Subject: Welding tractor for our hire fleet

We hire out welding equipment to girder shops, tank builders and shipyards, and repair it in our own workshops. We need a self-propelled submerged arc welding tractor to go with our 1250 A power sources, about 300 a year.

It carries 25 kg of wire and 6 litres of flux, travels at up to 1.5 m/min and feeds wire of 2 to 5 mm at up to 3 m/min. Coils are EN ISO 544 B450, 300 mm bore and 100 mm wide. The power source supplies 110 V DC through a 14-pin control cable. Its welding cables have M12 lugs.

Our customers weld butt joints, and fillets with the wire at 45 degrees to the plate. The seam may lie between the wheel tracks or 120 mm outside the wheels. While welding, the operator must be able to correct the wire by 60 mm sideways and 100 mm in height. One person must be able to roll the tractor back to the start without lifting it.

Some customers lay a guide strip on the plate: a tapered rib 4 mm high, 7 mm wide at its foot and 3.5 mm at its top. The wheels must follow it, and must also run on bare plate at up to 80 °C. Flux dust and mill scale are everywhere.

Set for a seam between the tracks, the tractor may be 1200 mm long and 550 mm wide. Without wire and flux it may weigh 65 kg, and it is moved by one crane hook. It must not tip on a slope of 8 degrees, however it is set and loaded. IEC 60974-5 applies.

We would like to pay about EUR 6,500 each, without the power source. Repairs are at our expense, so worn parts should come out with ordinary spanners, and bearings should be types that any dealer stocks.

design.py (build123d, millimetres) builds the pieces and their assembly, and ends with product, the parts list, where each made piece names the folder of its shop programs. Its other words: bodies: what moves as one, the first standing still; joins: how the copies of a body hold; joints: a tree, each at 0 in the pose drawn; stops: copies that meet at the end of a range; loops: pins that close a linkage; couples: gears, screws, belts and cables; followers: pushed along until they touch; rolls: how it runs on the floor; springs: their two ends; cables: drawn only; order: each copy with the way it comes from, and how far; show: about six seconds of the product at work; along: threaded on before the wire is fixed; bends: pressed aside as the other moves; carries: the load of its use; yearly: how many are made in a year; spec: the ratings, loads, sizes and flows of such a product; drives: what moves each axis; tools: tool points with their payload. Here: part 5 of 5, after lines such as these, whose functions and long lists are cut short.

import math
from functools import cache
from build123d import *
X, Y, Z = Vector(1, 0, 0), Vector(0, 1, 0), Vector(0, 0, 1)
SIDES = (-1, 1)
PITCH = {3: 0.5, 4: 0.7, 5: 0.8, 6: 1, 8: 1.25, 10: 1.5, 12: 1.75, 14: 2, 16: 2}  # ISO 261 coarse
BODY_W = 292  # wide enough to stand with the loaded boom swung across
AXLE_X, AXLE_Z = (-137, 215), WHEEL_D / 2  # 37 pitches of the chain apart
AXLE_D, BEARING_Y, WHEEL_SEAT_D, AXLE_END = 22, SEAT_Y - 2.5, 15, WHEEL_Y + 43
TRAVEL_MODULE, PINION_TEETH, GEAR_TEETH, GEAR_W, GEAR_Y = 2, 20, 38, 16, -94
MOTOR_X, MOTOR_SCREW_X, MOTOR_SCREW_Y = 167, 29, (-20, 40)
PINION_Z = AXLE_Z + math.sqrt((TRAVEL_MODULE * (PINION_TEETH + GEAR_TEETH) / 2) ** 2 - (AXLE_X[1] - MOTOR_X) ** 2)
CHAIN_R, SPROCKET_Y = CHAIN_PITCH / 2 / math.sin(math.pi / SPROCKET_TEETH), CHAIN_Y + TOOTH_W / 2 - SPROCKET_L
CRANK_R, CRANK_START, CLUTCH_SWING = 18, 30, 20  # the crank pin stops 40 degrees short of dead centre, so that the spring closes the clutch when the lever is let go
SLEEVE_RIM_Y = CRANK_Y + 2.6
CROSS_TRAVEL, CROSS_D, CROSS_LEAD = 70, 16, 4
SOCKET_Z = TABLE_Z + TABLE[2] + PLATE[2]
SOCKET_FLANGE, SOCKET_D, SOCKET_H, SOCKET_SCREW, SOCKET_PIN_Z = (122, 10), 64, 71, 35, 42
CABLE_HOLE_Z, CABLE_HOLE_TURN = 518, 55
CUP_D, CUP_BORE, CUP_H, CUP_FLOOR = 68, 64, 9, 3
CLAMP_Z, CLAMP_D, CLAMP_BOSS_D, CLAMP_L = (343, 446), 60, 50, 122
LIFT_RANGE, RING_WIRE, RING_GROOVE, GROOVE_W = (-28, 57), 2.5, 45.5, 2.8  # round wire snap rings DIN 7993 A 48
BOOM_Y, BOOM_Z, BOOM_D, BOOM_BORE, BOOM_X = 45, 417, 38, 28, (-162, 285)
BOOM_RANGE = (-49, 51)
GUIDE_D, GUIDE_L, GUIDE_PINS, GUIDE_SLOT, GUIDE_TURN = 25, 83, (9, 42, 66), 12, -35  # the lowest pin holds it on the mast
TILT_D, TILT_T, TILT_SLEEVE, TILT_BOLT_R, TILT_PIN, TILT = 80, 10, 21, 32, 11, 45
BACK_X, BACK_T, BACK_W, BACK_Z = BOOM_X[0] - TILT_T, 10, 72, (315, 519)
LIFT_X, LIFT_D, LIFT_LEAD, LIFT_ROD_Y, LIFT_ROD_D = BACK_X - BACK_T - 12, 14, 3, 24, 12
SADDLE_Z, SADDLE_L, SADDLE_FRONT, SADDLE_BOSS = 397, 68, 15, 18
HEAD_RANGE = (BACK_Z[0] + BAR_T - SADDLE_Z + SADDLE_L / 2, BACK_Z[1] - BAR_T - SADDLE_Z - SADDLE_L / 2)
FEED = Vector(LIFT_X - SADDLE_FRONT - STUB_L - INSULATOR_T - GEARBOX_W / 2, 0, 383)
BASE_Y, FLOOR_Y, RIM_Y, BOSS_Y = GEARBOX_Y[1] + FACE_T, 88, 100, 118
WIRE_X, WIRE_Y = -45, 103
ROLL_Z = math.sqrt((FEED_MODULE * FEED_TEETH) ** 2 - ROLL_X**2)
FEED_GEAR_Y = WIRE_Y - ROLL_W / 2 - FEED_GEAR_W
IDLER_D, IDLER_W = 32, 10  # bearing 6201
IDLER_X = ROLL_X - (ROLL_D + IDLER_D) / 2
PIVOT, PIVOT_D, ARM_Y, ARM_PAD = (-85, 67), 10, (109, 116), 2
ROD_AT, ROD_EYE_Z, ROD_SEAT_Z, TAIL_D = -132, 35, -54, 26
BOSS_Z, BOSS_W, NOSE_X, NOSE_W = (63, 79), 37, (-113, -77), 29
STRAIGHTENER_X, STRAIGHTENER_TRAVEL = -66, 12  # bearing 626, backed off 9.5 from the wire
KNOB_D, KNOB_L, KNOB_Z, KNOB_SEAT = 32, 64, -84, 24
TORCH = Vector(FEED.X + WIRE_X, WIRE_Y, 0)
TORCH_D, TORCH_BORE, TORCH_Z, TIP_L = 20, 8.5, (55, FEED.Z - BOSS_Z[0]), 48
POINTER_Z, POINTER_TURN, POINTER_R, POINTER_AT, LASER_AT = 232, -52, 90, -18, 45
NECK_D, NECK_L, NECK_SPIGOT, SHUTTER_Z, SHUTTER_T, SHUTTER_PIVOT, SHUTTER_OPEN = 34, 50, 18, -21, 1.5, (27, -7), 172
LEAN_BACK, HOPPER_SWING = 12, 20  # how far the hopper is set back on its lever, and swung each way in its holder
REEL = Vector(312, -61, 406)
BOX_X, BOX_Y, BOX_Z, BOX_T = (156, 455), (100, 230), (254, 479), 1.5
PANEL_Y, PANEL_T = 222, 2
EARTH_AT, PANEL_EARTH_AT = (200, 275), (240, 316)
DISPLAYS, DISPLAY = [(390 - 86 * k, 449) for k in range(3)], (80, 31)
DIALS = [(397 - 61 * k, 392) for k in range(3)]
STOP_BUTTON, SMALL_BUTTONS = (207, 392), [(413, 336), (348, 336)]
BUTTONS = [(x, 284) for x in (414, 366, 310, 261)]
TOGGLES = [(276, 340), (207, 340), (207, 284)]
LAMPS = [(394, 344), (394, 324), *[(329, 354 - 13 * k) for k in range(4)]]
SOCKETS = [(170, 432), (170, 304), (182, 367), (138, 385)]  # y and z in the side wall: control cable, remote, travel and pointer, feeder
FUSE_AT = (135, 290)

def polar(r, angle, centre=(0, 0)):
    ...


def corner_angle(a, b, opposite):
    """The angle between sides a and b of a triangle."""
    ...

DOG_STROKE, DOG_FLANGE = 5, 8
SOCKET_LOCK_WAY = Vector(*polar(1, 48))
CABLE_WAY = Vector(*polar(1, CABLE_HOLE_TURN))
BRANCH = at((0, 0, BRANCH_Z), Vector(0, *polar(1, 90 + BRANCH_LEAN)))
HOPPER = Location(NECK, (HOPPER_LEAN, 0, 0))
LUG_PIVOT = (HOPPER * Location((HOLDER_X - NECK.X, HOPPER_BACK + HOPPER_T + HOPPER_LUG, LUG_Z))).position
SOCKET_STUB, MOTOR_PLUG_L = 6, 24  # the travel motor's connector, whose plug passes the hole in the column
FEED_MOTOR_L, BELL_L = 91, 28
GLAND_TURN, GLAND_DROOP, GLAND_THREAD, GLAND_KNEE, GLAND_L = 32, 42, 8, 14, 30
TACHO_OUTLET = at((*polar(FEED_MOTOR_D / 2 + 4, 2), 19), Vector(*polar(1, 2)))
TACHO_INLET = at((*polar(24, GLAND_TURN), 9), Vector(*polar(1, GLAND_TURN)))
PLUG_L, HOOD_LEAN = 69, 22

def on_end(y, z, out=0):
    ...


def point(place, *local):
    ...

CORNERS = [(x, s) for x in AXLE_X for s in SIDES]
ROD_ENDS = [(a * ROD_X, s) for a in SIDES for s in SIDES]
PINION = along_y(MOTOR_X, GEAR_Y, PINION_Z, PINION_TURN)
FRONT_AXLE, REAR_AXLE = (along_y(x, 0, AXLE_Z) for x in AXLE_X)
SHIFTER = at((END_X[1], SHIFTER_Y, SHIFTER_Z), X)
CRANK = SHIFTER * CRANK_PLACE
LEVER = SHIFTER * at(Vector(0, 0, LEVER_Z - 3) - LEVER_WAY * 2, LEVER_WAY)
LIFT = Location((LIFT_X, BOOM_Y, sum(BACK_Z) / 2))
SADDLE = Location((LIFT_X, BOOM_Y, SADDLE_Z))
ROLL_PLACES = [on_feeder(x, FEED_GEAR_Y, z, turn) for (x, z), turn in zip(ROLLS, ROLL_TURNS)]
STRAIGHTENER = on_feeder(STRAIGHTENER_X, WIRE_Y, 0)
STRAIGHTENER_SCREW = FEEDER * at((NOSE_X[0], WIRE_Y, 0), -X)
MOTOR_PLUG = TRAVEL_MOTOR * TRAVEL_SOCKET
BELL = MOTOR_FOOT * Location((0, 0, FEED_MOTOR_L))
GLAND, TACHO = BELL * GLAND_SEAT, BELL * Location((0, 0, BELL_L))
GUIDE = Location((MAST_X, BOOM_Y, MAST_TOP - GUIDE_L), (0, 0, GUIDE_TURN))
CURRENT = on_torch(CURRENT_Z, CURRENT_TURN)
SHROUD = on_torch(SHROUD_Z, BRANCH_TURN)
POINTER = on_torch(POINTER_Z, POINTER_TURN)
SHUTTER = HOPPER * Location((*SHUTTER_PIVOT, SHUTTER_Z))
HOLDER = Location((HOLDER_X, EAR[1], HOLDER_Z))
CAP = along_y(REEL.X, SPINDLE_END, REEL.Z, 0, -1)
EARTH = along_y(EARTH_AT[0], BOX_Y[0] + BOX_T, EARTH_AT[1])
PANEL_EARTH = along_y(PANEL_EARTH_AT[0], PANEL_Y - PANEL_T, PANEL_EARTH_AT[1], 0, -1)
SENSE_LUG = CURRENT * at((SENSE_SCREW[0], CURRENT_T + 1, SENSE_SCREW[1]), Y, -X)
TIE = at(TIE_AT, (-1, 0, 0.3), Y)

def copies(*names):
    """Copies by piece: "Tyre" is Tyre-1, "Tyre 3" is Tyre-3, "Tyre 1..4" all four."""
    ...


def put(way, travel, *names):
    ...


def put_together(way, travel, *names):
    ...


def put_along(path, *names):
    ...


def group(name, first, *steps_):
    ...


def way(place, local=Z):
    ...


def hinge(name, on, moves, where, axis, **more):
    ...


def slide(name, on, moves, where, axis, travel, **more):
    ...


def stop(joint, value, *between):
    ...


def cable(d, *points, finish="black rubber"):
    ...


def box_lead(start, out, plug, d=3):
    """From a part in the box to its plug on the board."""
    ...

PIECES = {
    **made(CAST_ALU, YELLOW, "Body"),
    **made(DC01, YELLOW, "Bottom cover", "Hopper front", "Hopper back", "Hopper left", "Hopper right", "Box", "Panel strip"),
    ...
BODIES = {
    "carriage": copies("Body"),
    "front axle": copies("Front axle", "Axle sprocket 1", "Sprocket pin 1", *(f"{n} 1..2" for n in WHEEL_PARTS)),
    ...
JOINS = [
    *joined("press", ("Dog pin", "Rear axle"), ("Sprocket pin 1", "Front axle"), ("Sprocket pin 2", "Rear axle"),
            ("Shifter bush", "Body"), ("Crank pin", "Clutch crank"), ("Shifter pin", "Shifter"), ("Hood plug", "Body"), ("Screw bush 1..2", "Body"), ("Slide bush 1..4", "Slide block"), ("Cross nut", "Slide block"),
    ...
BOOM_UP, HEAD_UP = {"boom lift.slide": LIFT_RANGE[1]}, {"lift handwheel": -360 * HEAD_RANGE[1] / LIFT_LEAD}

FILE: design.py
HEAD_CLEAR = {"lift handwheel": -360 * 48 / LIFT_LEAD}  # from 30 to 60 up, the torch swings over the carriage and under the handwheel
POINTER_RANGE, POINTER_ASIDE = (-28, 192), 140
TO_IDLER, TO_NOSE = Vector(IDLER_X - PIVOT[0], ROLL_Z - PIVOT[1]), Vector(NOSE_X[1] - 2 - PIVOT[0], NOSE_W / 2 - 2 - PIVOT[1])
ARM_OPEN = TO_NOSE.get_angle(TO_IDLER) - corner_angle(TO_IDLER.length, TO_NOSE.length, IDLER_D / 2 + 2)  # until its roller meets the bracket's nose

JOINTS = [
    hinge("travel", "carriage", "axle gear", REAR_AXLE.position, Y),
    hinge("freewheel", "axle gear", "rear axle", REAR_AXLE.position, Y, holds_by=copies("Dog sleeve", "Axle gear"), after={"clutch": CLUTCH_SWING}),
    hinge("front wheels", "carriage", "front axle", FRONT_AXLE.position, Y),
    hinge("travel pinion", "carriage", "pinion", PINION.position, Y),
    hinge("clutch", "carriage", "clutch lever", SHIFTER.position, X, range=[0, CLUTCH_SWING], holds_by=copies("Crank pin", "Dog sleeve")),
    slide("clutch sleeve", "rear axle", "dog sleeve", REAR_AXLE.position, Y, [0, DOG_STROKE]),
    hinge("cross handwheel", "carriage", "cross screw", (0, 0, AXLE_Z), Y, range=[s * 180 * CROSS_TRAVEL / CROSS_LEAD for s in SIDES]),
    slide("column slide", "carriage", "column", (0, 0, AXLE_Z), Y, [s * CROSS_TRAVEL / 2 for s in SIDES]),
    {"name": "boom lift", "type": "turn-slide", "on": "column", "moves": "cross clamp", "at": (0, 0, BOOM_Z), "axis": Z, "range": {"slide": LIFT_RANGE, "turn": [-90, 90]}, "holds_by": copies("Cross clamp", "Column"), "after": HEAD_UP},
    slide("boom slide", "cross clamp", "boom", (0, BOOM_Y, BOOM_Z), X, BOOM_RANGE, holds_by=copies("Cross clamp", "Boom")),
    hinge("reel", "boom", "reel", REEL, Y, holds_by=copies("Friction washer", "Spindle")),
    *(hinge(f"guide roller {k}", "boom", f"guide roller {k}", point(GUIDE, 0, 0, GUIDE_PINS[k]), way(GUIDE, Y)) for k in (1, 2)),
    # Fillets are welded with the hopper's side uphill: with boom and head down, 46 mm of wire reach the plate at 45 degrees, and 39 mm at 44. The other way the hopper is set back on its lever, and runs empty up to 12 degrees
    hinge("head tilt", "boom", "head slide", (BACK_X, BOOM_Y, BOOM_Z), X, range=[-TILT, TILT], holds_by=copies("Tilt washer 2", "Tilt hub"), after=BOOM_UP),
    hinge("lift handwheel", "head slide", "lift screw", LIFT.position, Z, range=[-360 * z / LIFT_LEAD for z in HEAD_RANGE[::-1]], holds_by=copies("Lift nut", "Lift screw"), after=BOOM_UP),
    slide("head lift", "head slide", "head", SADDLE.position, Z, HEAD_RANGE),
    # The hopper is swung after the torch, by a third of its angle, so that the hose stays in its sleeve; the flux then runs from 45 degrees toward the carriage to 25 away from it
    hinge("hopper swing", "head", "hopper shaft", HOLDER.position, Y, range=[-HOPPER_SWING, HOPPER_SWING], holds_by=copies("Hopper holder", "Hopper shaft"), after={"pointer swing": POINTER_ASIDE}),
    hinge("hopper lean", "hopper shaft", "hopper", LUG_PIVOT, X, range=[-LEAN_BACK, 0], holds_by=copies("Lean washer", "Hopper lug")),
    hinge("shutter", "hopper", "shutter", SHUTTER.position, way(SHUTTER), range=[-SHUTTER_OPEN, 0], holds_by=copies("Shutter washer", "Shutter")),
    hinge("torch tilt", "head", "torch", FEED + Y * BASE_Y, Y, range=[-TILT, TILT], holds_by=copies("Clamp ring", "Face plate"), after={**BOOM_UP, **HEAD_CLEAR, "pointer swing": POINTER_ASIDE}),
    hinge("pointer swing", "torch", "pointer", POINTER.position, Z, range=POINTER_RANGE, holds_by=copies("Pointer collar screw", "Torch sleeve")),
    hinge("wire feed", "torch", "feed shaft", FEED + Y * FEED_GEAR_Y, Y),
    *(hinge(f"{n} roll", "torch", f"{n} roll", place.position, Y) for n, place in zip(("lower", "upper"), ROLL_PLACES)),
    *(hinge(f"{n} arm", "torch", f"{n} arm", FEED + Vector(PIVOT[0], WIRE_Y, s * PIVOT[1]), Y * s, range=[0, ARM_OPEN]) for n, s in zip(("lower", "upper"), SIDES)),

    hinge("straightener screw", "torch", "straightener screw", STRAIGHTENER_SCREW.position, X, range=[-360 * STRAIGHTENER_TRAVEL / PITCH[8], 0], holds_by=copies("Straightener slide", "Straightener screw")),
    slide("straightener", "torch", "straightener", STRAIGHTENER.position, X, [0, STRAIGHTENER_TRAVEL]),
    hinge("straightener wheel", "straightener", "straightener wheel", STRAIGHTENER.position, Y),
    hinge("pressure rod", "upper arm", "pressure rod", FEED + Vector(ROD_AT, WIRE_Y, ROD_EYE_Z), Y),
    slide("pressure cup", "pressure rod", "pressure cup", FEED + Vector(ROD_AT, WIRE_Y, ROD_SEAT_Z), Z, [-12, 0]),
    *(hinge(f"{n} pressure roller", f"{n} arm", f"{n} pressure roller", FEED + Vector(IDLER_X, WIRE_Y, s * ROLL_Z), Y) for n, s in zip(("lower", "upper"), SIDES)),
]

GEAR_OUT = Vector(AXLE_X[1] - MOTOR_X, 0, AXLE_Z - PINION_Z).normalized()
UP = way(HOPPER)
EACH_SIDE = [(1, -Y), (2, Y)]

ORDER = [
    {"put": copies("Body")},
    *put(-X, 20, "Handle washer 1..2", "Front handle"), *put(X, 20, "Handle washer 3..4", "Rear handle"),
    *put_along([X * 24, -Z * 70], "Handle screw 1..2"), *put_along([-X * 24, -Z * 70], "Handle screw 3..4"),
    *put(X, 40, "Shifter bush"), *put(-Y, 20, "Screw bush 1"),
    *group("block", "Slide block", put(-Y, 30, "Slide bush 1", "Slide bush 3"), put(Y, 40, "Slide bush 2", "Slide bush 4", "Cross nut"), put(Z, 40, "Cross nut screw")),
    *put(-Z, 110, "@block"), *put(Y, BODY_W + 50, "Guide rod 1..2", "Cross screw"), *put(Y, 50, "Screw bush 2"),
    *(step for k, (x, s) in enumerate(ROD_ENDS) for step in put(Y * s, 25, f"Rod flange {k + 1}", f"Rod flange screw {3 * k + 1}..{3 * k + 3}", f"Rod washer {k + 1}", f"Rod screw {k + 1}")),
    *(step for k, out in EACH_SIDE for step in put(out, 35, f"Handwheel {k}") + put(X, 22, f"Handwheel pin {k}")),
    *group("crank", "Clutch crank", put(-X, 15, "Crank pin")), *put(X, 85, "Shifter"), *put_along([-X * 12, -Z * 80], "@crank"), *put(way(CRANK, -Y), 25, "Shifter pin"), *put(-Z, 60, "Shifter stop"),
    *group("travel drive", "Motor bracket", group("slider", "Slider bolt", put(Y, 40, "Chain slider", "Slider back nut")), put(-Y, 20, "@slider"), put(Y, 15, "Slider washer", "Slider nut"),
           [{"put": copies("Travel motor", "Travel motor shaft"), "path": [Y * 3.5, -Z * 80]}], put(-Y, 50, "Motor screw 1..4", "Pinion"), put(way(PINION, -X), 15, "Pinion screw")),
    *put(-Z, 150, "@travel drive"), *put(Z, 25, "Hood screw 1..4", "Hood plug", "Hood cover"), *put(-Z, 110, "Axle sprocket 1..2"),
    *put_along([GEAR_OUT * 8, Y * 4.2, -Z * 110], "Axle gear"), *put_along([Y * 4, -Z * 100], "Dog sleeve"), *put(-Z, 80, "Clutch spring"),
    *put(Y, 2 * AXLE_END, "Front axle", "Rear axle"),
    *(step for k, (x, s) in enumerate(CORNERS, 1) for step in
      group(f"bearing {k}", f"Axle flange {k}", put_together(-Y * s, 25, f"Axle bearing outer {k}", f"Axle bearing inner {k}")) + put(Y * s, 75, f"@bearing {k}") + put(Y * s, 20, f"Axle flange screw {3 * k - 2}..{3 * k}")),
    *put(-Z, 70, "Dog pin", "Sprocket pin 1..2"), {"put": copies("Axle chain"), "in_place": "threaded"},
    *put(way(LEVER), 25, "Clutch lever", "Lever ball"),
    *(step for k, (x, s) in enumerate(CORNERS, 1) for step in
      put(Y * s, 65, f"Wheel spacer {k}") + put(X, 12, f"Wheel key {k}") + group(f"wheel {k}", f"Wheel hub {k}", put(Y * s, 30, f"Tyre {k}")) + put(Y * s, 45, f"@wheel {k}") + put(Y * s, 20, f"Wheel washer {k}", f"Wheel nut {k}")),
    *put(Z, 60, "Slide table", "Table screw 1..4", "Slide plate", "Column socket", "Socket washer 1..4", "Spring washer 1..4", "Socket screw 1..4"),
    *put(Z, 80, "Column"), *put(X, 70, "Column pin"), *put(SOCKET_LOCK_WAY, 15, "Socket lock"),
    # The spring passes over the seated lower ring. The clamp is pressed down with 240 N and locked, and then the upper ring goes on
    *put(Z, 370, "Spring cup 1", "Column ring 1", "Column spring"), *put(Z, 240, "Spring cup 2", "Cross clamp"), *put(X, 30, "Clamp bolt 1"), *put(Z, 60, "Column ring 2", "Clamp bolt 2"),
    # The travel cable is led down the column and plugged in; then column and carriage are closed
    *put_along([-X * 7, -Z * 110], "Motor plug 1"), *put(CABLE_WAY, 15, "Grommet"), *put(Z, 30, "Column cap", "Lifting eye"),
    *group("cover", "Bottom cover", put(Y, 10, "Cover nut 1", "Cover nut 3"), put(-Y, 10, "Cover nut 2", "Cover nut 4")),
    *put(-Z, 30, "@cover"), *put(-Y, 15, "Cover screw 1", "Cover screw 3"), *put(Y, 15, "Cover screw 2", "Cover screw 4"),
    *group("boom", "Boom", put(-Z, 10, "Boom key")), *put(-X, 360, "@boom"), *put(-Z, 15, "Boom stop"), *put(-X, 60, "Mast collar"), *put(Z, 20, "Mast collar screw"),
    *(step for k, s in enumerate(SIDES, 1) for step in group(f"bar {k}", f"End bar {k}", put(Z * -s, 15, f"Lift bush {k}"))),
    *group("head slide", "Saddle", put(-Z, 25, "Saddle bush 1..2"), put(Z, 25, "Saddle bush 3..4"), put_along([-Z * (SADDLE_BOSS + 1), X * 30], "Lift nut"),
           put(-X, 20, "Stub"), put_along([-X * 17, Y * 60], "Stub screw 3..4"), put_along([-X * 17, -Y * 60], "Stub screw 1..2"),
           [{"put": copies("Lift screw"), "from": -Z, "travel": 220, "lead": LIFT_LEAD, "at": LIFT.position}], put(Z, 220, "Lift rod 1..2"), put(-Z, 45, "@bar 1"), put(Z, 45, "@bar 2"), put(X, 20, "Back plate", "Bar screw 1..4"),
           put(-Y, 15, "Lift rod screw 1", "Lift rod screw 3", "Gib screw 1", "Gib screw 3"), put(Y, 15, "Lift rod screw 2", "Lift rod screw 4", "Gib screw 2", "Gib screw 4"), put(X, 25, "Tilt hub", "Tilt washer 1..2", "Tilt bolt 1..2"),
           put(-Z, 35, "Handwheel 3"), put(Z, 35, "Handwheel 4"), put(X, 22, "Handwheel pin 3..4")),
    *put(-X, 30, "@head slide"), *put(-Y, 55, "Hub pin"),
    *put(-X, 10, "Insulator"), *put_along([X * 12, -Y * 60], "Insulating bush 1..2"), *put_along([X * 12, Y * 60], "Insulating bush 3..4"),
    *group("feeder", ("Feed gearbox", "Feed shaft", "Feed motor", "Motor end bell", "Tachometer"), put(way(GLAND), 15, "Feeder gland"),
           put(Y, 40, "Clamp ring", "Swivel stud 1..2", "Face plate", "Face screw 1..4", "Roll bracket", "Swivel stop", "Swivel washer 1..2", "Swivel nut 1..2", "Roll shaft 1..2", "Pivot pin 1..2", "Drive gear", "Gear washer", "Gear screw"),
           put(Y, 30, "Gear guard", "Guard screw 1..2"), put(Z, 45, "Inlet guide"), put(-X, 60, "Straightener slide"), [{"put": copies("Straightener wheel outer", "Straightener wheel inner"), "path": [X * 18, Y * 30]}],
           put(Y, 30, "Straightener pin"), put(-X, 40, "Straightener screw", "Thrust bush", "Straightener knob"), put(Y, 25, "Knob pin", "Straightener lock"),
           *(group(f"roll {k}", f"Roll gear {k}", put(Y, 25, f"Roll bush {k}", f"Roll pin {k}")) + put(Y, 40, f"@roll {k}", f"Feed roll {k}") for k in (1, 2)),
           *(group(f"arm {k}", arm, put_together(-Y, 20, f"Pressure roller outer {k}", f"Pressure roller inner {k}"), put(-Y, 30, f"Idler pin {k}"), put(-X, 20, f"Idler clip {k}")) for k, arm in ((1, "Lower arm"), (2, "Upper arm"))),
           group("knob", "Pressure knob", put(-Z, 45, "Knob insert")), group("rod", "Pressure rod", put(-Z, 145, "Rod stop nut", "@arm 1", "Pressure cup", "Pressure spring", "@knob")),
           put(Y, 45, "@rod", "@arm 2"), put(Z, 15, "Pivot clip 1"), put(-Z, 15, "Pivot clip 2"), put(-Y, 35, "Rod pin"), put(-X, 15, "Rod clip"), put(Y, 25, "Gear cover", "Cover knob 1..2")),
    *put(-X, 30, "@feeder"), *put_along([X * 3, -Y * 60], "Gearbox washer 1..2"), *put_along([X * 3, Y * 60], "Gearbox washer 3..4"),
    *put_along([X * 25.5, -Y * 60], "Gearbox bolt 1..2"), *put_along([X * 25.5, Y * 60], "Gearbox bolt 3..4"),
    *group("pointer", "Pointer collar", put(way(POINTER, Y), 30, "Pointer arm", "Pointer arm washer", "Pointer arm screw"), put(way(POINTER, Y), 90, "Pointer stud"), put(way(POINTER, X), 15, "Stud lock"),
           put(-Z, 40, "Laser"), put(Z, 210, "Pointer"), put(-Z, 175, "Pointer sleeve"), put(way(POINTER, -Y), 20, "Pointer screw 1"), put(way(POINTER, Y), 20, "Pointer screw 2")),
    *group("shroud", "Flux shroud", put(Z, 20, "Shroud collar"), put(way(SHROUD, Y), 15, "Collar insert"), put(-Z, 20, "Flux outlet"), put(way(SHROUD * BRANCH), 30, "Flux sleeve"), put(way(SHROUD, X), 10, "Shroud lock 1..3")),
    *group("torch", "Torch bar", put(Z, 40, "Outlet guide", "Torch nut"), put(-Z, 250, "Torch sleeve", "@pointer", "Current clamp", "Contact tip", "@shroud"), put(way(POINTER, -X), 15, "Pointer collar screw"),
           put(way(CURRENT, -Y), 40, "Current screw 1..2", "Cable washer 1", "Cable bolt"), put(way(CURRENT, Y), 30, "Current washer 1..2", "Current nut 1..2", "Cable washer 2", "Cable nut", "Sense lug", "Sense screw"), put(way(SHROUD, Y), 20, "Wing screw")),
    *put(-Z, 45, "@torch"), *put(Y, 15, "Torch lock"),
    *put(Z, 70, "Holder pad", "Hopper holder", "Insulating bush 5..6", "Holder washer 1..2", "Holder bolt 1..2"), *put(Y, 100, "Hopper shaft"), *put(Z, 25, "Swing pin", "Star knob 1"),
    *group("hopper", "Hopper back", put(way(HOPPER, Y), 20, "Hopper lug"), put(way(HOPPER, -Y), 20, "Hopper stiffener"), put(-X, 20, "Hopper left"), put(X, 20, "Hopper right"), put(way(HOPPER, -Y), 20, "Hopper front"), put(-UP, 20, "Hopper neck"),
           put(X, 20, "Shutter lug"), put(-UP, 60, "Shutter", "Shutter washer", "Shutter screw")),
    *put(way(SHROUD * BRANCH), 70, "Flux hose"), *put(UP, 25, "Hose clip"), *put_along([UP * 22, -X * 40, -Y * 60], "@hopper"), *put(-X, 25, "Lean washer", "Lean screw", "Hopper lever"), *put(UP, 50, "Sieve"),
    *put(X, 130, "Boom clamp"), *put(-Y, 30, "Boom clamp bolt"), *put(Z, 130, "Reel bracket"), *put(-Y, 15, "Bracket screw 1..2"), *put(X, 45, "Tail guide"), *put(-Y, 20, "Tail washer 1..2", "Tail screw 1..2"),
    *put(-Y, 85, "Reel post"), *put(Y, 30, "Post nut", "Box mount", "Mount washer 1..2", "Mount screw 1..2"),
    *(step for k in (1, 2) for step in group(f"strip {k}", f"Panel strip {k}", put(-Y, 10, f"Panel nut {2 * k - 1}..{2 * k}"))),
    *group("box", "Box", put(Y, 30, "Box stud 1..2", "@strip 1", "@strip 2"), put(-Y, 15, "Standoff 1..8"), put(Y, 15, "Earth stud", "Earth washer", "Earth nut"),
           put(-X, 25, "Line socket", "Remote socket", "Flange screw 1..4", "Motor socket", "Feeder socket", "Fuse holder"), put(X, 20, "Flange nut 1..4", "Socket nut 1..2", "Fuse nut")),
    *put(Y, 30, "@box"), *put(Z, 25, "Mount knob"), *put_along([Y * 20, -X * 10, Y * 120], "Control board"), *put(Y, 130, "Board screw 1..8"),
    *group("panel", "Panel", put(-Y, 15, "Panel stud", "Earth washer 2", "Earth nut 2"), put(-Y, 30, "Potentiometer 1..3", "Stop switch", "Start button", "Halt button", "Inch button 1..2", "Select button 1..2", "Toggle 1..3", "Lamp 1..6"),
           put(Y, 30, "Display 1..3", "Potentiometer nut 1..3", "Stop head", "Button bezel 1..4", "Select bezel 1..2", "Toggle nut 1..3"), put_together(Y, 25, "Dial knob 1..3", "Dial cap 1..3")),
    *put(Y, 60, "@panel", "Panel screw 1..4"), *put(-X, 15, "Travel plug", "Feeder plug"), {"put": copies("Cable tie"), "in_place": "tied"},
    *group("spindle", "Spindle", put(-Y, 15, "Reel pin")), *put(-Y, 90, "@spindle", "Friction washer", "Brake spring", "Brake washer", "Brake screw", "Reel half 2", "Reel spacer", "Reel half 1"),
    *group("hand nut", "Reel nut", put(Y, 20, "Reel handle")), *put(-Y, 30, "@hand nut"),
    *group("cap", "Spindle cap", put(way(CAP, -Y), 20, "Reel catch 1"), put(way(CAP, Y), 20, "Reel catch 2")), *put(-Y, 25, "@cap"),
    *put(Z, 30, "Lower mast", "Upper mast"), *put(Y, 15, "Mast collar bolt"), *put(-X, 15, "Mast screw"),
    *group("guide", "Wire guide", put(way(GUIDE, X), 25, "Guide roller 1..2"), put(way(GUIDE, -Y), 30, "Guide pin 2..3")), *put(Z, 25, "@guide"), *put(way(GUIDE, -Y), 30, "Guide pin 1"),
]

# Electrics. The inverter feeds Line socket-1 with 110 V DC, 2.6 A, isolated from the mains and from the welding circuit; the 4 A fuse and the stop switch lie in that line, ahead of both drives.
#   110 V: travel motor 0.4 A (travel cable through the column) and feed motor 1 A (feeder cable). Each has a MOSFET chopper that rests off, a reversing relay,
#     a shunt that limits it to twice its rated current, and a slow fuse of its own (0.5 A, 1.25 A) against a lasting jam.
#   12 V, 0.5 A, from the converter on the board: relays and gate drivers. 5 V, 0.3 A: controller, displays, lamps, dials, buttons, toggles and, through the third toggle, the laser (pointer cable).
#   Inputs: tachometer (feeder cable), the travel motor's armature voltage, and through couplers the arc's volts and amperes, which the inverter measures.
#     The sense wire from the current clamp is fused at its lug and passes the box to the inverter without touching the board.
#   Outputs, through couplers: set value, and weld start, which passes the stop switch's second contact before it branches to Line socket-1 and Remote socket-1.
#   Pins in use. Line socket: supply 2, earth 1, start 2, set value 2, volts 2, amperes 2, sense 1. Remote socket: start 2, set value 2.
#     Motor socket: travel motor 2, earth 1, laser 2, sense 1. Feeder socket: motor 2, tachometer 2. No plug fits another's socket.
#   Earth: box and panel each at a welded stud, the carriage through the travel motor's case. The feed motor stands on the live gearbox, and is double-insulated; a polyamide gland grips its cable.
#   Welding current, 1250 A, comes from the inverter's own cables at Cable bolt-1 and passes clamp, torch bar and tip into the wire. Laminate keeps it off boom, hopper and pointer, and PPS off the shroud.
PLUG_END = point(on_end(*SOCKETS[2], 3), 0, 0, PLUG_L)
HOOD_WAY = (-X).rotate(Axis.Y, HOOD_LEAN)
HOOD_END = point(on_end(*SOCKETS[3], 3), 0, 0, 24) + HOOD_WAY * 48
IN_TIE = [("boom", point(TIE, *p, 0), way(TIE)) for p in ((-2, 5), (-1.5, -3), (6.3, -1), (4, 4.5))]
CABLES = [
    cable(6, ("boom", PLUG_END + Z * 5, -X), ("boom", (20, 160, 368), (-1, -0.6, 0.2)), IN_TIE[0], ("boom", (-96, 106, 468), (0.1, -0.2, 1)), ("boom", (-55, 95, 506), (1, -0.1, 0.4)),
          ("column", Z * CABLE_HOLE_Z + CABLE_WAY * 55, (0.3, -1, 0)), ("column", Z * CABLE_HOLE_Z + CABLE_WAY * 20, -CABLE_WAY), ("column", (-2, -3, CABLE_HOLE_Z - 26), -Z), ("column", (0, -9.5, 200), -Z), ("column", (0, -9.5, 116), -Z),
          ("column", (3, 15, 90), Y), ("carriage", (45, 72, 90), X), ("carriage", (88, 68, 94), (1, 0, 0.4)), ("carriage", point(MOTOR_PLUG, 0, 0, MOTOR_PLUG_L), X)),
    cable(10, ("boom", HOOD_END, HOOD_WAY), ("boom", (20, 122, 458), -X), IN_TIE[1], ("head", (-205, 125, 404), -X), ("head", (-303, 134, 450), (-0.5, 0, 1)),
          ("head", (-306, 116, 522), (0.4, -0.4, 1)), *(("head", point(GLAND, x, 0, GLAND_KNEE), way(GLAND, -X)) for x in (GLAND_L, 8)),
          *(("head", point(GLAND, 0, 0, z), way(GLAND, -Z)) for z in (GLAND_KNEE - 8, -GLAND_THREAD - 3))),  # the sheath ends in the gland, and only its cores turn in the elbow
    cable(3, ("head", (BELL * TACHO_OUTLET).position, way(TACHO_OUTLET)), ("head", point(BELL, *polar(48, 16), BELL_L + 1), (-0.3, 0.6, 1)), ("head", (TACHO * TACHO_INLET).position, -way(TACHO_INLET))),  # to the tachometer
    cable(4, ("boom", PLUG_END + Vector(0, 4, -2), -X), ("boom", (20, 168, 360), (-1, -0.5, 0.2)), IN_TIE[2], ("head", (-185, 132, 468), -X), ("head", (-272, 146, 425), (-1, 0, -1)),
          ("head", (-306, 140, 340), -Z), ("pointer", point(POINTER, POINTER_R, LASER_AT, 50), (0.2, -0.6, -1)), ("pointer", point(POINTER, POINTER_R, LASER_AT, 24), -Z)),
    cable(4, ("boom", PLUG_END + Vector(0, -3, -4), -X), ("boom", (20, 162, 355), (-1, -0.5, 0.2)), IN_TIE[3], ("head", (-185, 138, 460), -X), ("head", (-272, 152, 420), (-1, 0, -1)),
          ("torch", (-335, 140, 300), (-0.2, 0, -1)), ("torch", point(SENSE_LUG, 0, 21, 0.4), -Z)),
    *(box_lead((x, PANEL_Y - depth, z), -Y, plug) for places, depth, plug in (
        (DISPLAYS, 22, "displays"), (DIALS, 16, "dials"), ([STOP_BUTTON], 44, "stop"), ([STOP_BUTTON], 44, "interlock"),
        (BUTTONS, 44, "buttons"), (SMALL_BUTTONS, 26, "buttons"), (TOGGLES, 28, "toggles"), (LAMPS, 7, "lamps")) for x, z in places),
    *(box_lead((BOX_X[0] + 18, y, z), X, plug, 4) for (y, z), plugs in zip([*SOCKETS, FUSE_AT], (("supply", "remote", "meters"), ("remote",), ("travel", "pointer"), ("feeder", "tacho"), ("fuse",))) for plug in plugs),
    cable(3, ("boom", (BOX_X[0] + 18, *SOCKETS[2]), X), ("boom", (BOX_X[0] + 18, *SOCKETS[0]), -X)),
    *(cable(3, ("boom", (BOX_X[0] + 18, *p), X), ("boom", (EARTH_AT[0], 122, 345), -Z), ("boom", point(EARTH, 0, -4, 2), -Z), finish="green plastic") for p in SOCKETS[::2]),
    cable(3, ("boom", point(EARTH, 4, 0, 2), Y), ("boom", (228, 165, 312), (0.3, 1, 0.3)), ("boom", point(PANEL_EARTH, 0, 4, 2), Y), finish="green plastic"),
]

product = {
    "name": "Submerged arc welding tractor MZ-1250",
    "yearly": 300,
    "pieces": PIECES,
    "bodies": BODIES,
    "joins": JOINS,
    "joints": JOINTS,
    "stops": [
        stop("clutch", 0, "Shifter stop", "Shifter bush"), stop("clutch", CLUTCH_SWING, "Shifter stop", "Shifter bush"),
        *(stop("column slide", s * CROSS_TRAVEL / 2, "Slide block", "Body") for s in SIDES),
        stop("boom lift.slide", LIFT_RANGE[0], "Spring cup 2", "Column ring 1"), stop("boom lift.slide", LIFT_RANGE[1], "Cross clamp", "Column ring 2"),
        stop("boom slide", BOOM_RANGE[0], "Boom stop", "Cross clamp"), stop("boom slide", BOOM_RANGE[1], "Mast collar", "Cross clamp"),
        *(stop("head tilt", s * TILT, "Tilt bolt 2", "Tilt hub") for s in SIDES),
        stop("head lift", HEAD_RANGE[0], "Saddle", "End bar 1"), stop("head lift", HEAD_RANGE[1], "Saddle", "End bar 2"),
        *(stop("torch tilt", s * TILT, "Swivel stop", "Face plate") for s in SIDES),
        *(stop(f"{n} arm", a, f"Pressure roller outer {k}", other) for k, n in ((1, "lower"), (2, "upper")) for a, other in ((0, f"Feed roll {k}"), (ARM_OPEN, "Roll bracket"))),
        *(stop("straightener", x, "Straightener slide", "Straightener lock") for x in (0, STRAIGHTENER_TRAVEL)),
        *(stop("hopper swing", s * HOPPER_SWING, "Swing pin", "Hopper holder") for s in SIDES),
        *(stop("hopper lean", a, "Hopper lug", "Lean screw") for a in (-LEAN_BACK, 0)),
        *(stop("shutter", a, "Shutter", "Hopper neck") for a in (-SHUTTER_OPEN, 0)),
    ],
    "couples": [
        {"follows": "travel pinion", "drive": "travel", "ratio": -GEAR_TEETH / PINION_TEETH, "between": copies("Pinion", "Axle gear")},
        {"follows": "front wheels", "drive": "travel", "between": copies("Axle sprocket 1", "Axle sprocket 2"), "belt": "Axle chain-1"},
        {"follows": "column slide", "drive": "cross handwheel", "ratio": -CROSS_LEAD / 360, "between": copies("Cross nut", "Cross screw")},
        {"follows": "head lift", "drive": "lift handwheel", "ratio": -LIFT_LEAD / 360, "between": copies("Lift nut", "Lift screw")},
        {"follows": "straightener", "drive": "straightener screw", "ratio": -PITCH[8] / 360, "between": copies("Straightener slide", "Straightener screw")},
        *({"follows": f"{n} roll", "drive": "wire feed", "ratio": -1, "between": copies(f"Roll gear {k}", "Drive gear")} for k, n in ((1, "lower"), (2, "upper"))),
        *({"follows": f"{n} pressure roller", "drive": f"{n} roll", "friction": True, "between": copies(f"Pressure roller outer {k}", f"Feed roll {k}")} for k, n in ((1, "lower"), (2, "upper"))),
    ],
    "loops": [{"between": ["pressure rod", "lower arm"], "type": "slot", "along": Z, "at": FEED + Vector(ROD_AT, WIRE_Y, ROD_SEAT_Z + TAIL_D / 2), "axis": Y}],
    "followers": [{"joint": "clutch sleeve", "between": copies("Dog sleeve", "Crank pin"), "toward": -1}, {"joint": "pressure cup", "between": copies("Pressure cup", "Lower arm"), "toward": 1}],
    "springs": [
        {"copy": "Clutch spring-1", "from": ["dog sleeve", point(REAR_AXLE, 0, 0, SLEEVE_RIM_Y + 6)], "to": ["rear axle", point(REAR_AXLE, 0, 0, SPROCKET_Y)]},
        {"copy": "Pressure spring-1", "from": ["pressure rod", FEED + Vector(ROD_AT, WIRE_Y, KNOB_Z - KNOB_SEAT)], "to": ["pressure cup", FEED + Vector(ROD_AT, WIRE_Y, ROD_SEAT_Z - 4)]},
        {"copy": "Column spring-1", "from": ["column", (0, 0, SOCKET_Z + SOCKET_H + CUP_FLOOR)], "to": ["cross clamp", (0, 0, CLAMP_Z[0] - CUP_FLOOR)]},
    ],
    "bends": [copies("Flux hose", "Flux sleeve")],
    "rolls": {"along": [1, 0, 0], "wheels": [["front wheels", "Tyre-1"], ["front wheels", "Tyre-2"], ["travel", "Tyre-3"], ["travel", "Tyre-4"]], "driven_by": "travel"},
    "drives": [
        {"joint": "travel", "by": copies("Travel motor", "Travel motor shaft"), "rated": 25, "peak": 50, "speed": 24, "brake": False},  # 1.5 m/min
        {"joint": "wire feed", "by": copies("Feed gearbox", "Feed shaft"), "rated": 15, "peak": 30, "speed": 154, "brake": False},  # 3 m/min
    ],
    "tools": [{"on": "Contact tip-1", "at": TORCH + Z * (TORCH_Z[0] - TIP_L), "payload_kg": 0}],
    # It stands on a slope of 10 degrees in every setting of boom and column, with the reel or the hopper full and the other empty
    "carries": [{"on": ["Reel half-1", "Reel half-2"], "newtons": 245}, {"on": ["Hopper neck-1"], "newtons": 80}],  # 25 kg of wire, 6 litres of flux
    "cables": CABLES,
    "order": ORDER,
    "show": [
        {"move": {"boom lift.slide": 50, "lift handwheel": -3600}, "seconds": 1},
        {"move": {"boom lift.turn": 25, "boom slide": -30, "head tilt": -15, "torch tilt": -10, "hopper swing": -6, "cross handwheel": 1800}, "seconds": 1.2},
        {"move": {"boom lift.turn": 0, "boom slide": 0, "head tilt": 0, "torch tilt": 0, "hopper swing": 0, "cross handwheel": 0}, "seconds": 1.2},
        {"move": {"boom lift.slide": 15, "lift handwheel": 0}, "seconds": 0.8},
        {"move": {"travel": 360, "wire feed": 720, "reel": 40}, "seconds": 3, "steady": True},
    ],
    "spec": {"grams": 55000, "size": [1100, 480, 918], "volts": 110},
}
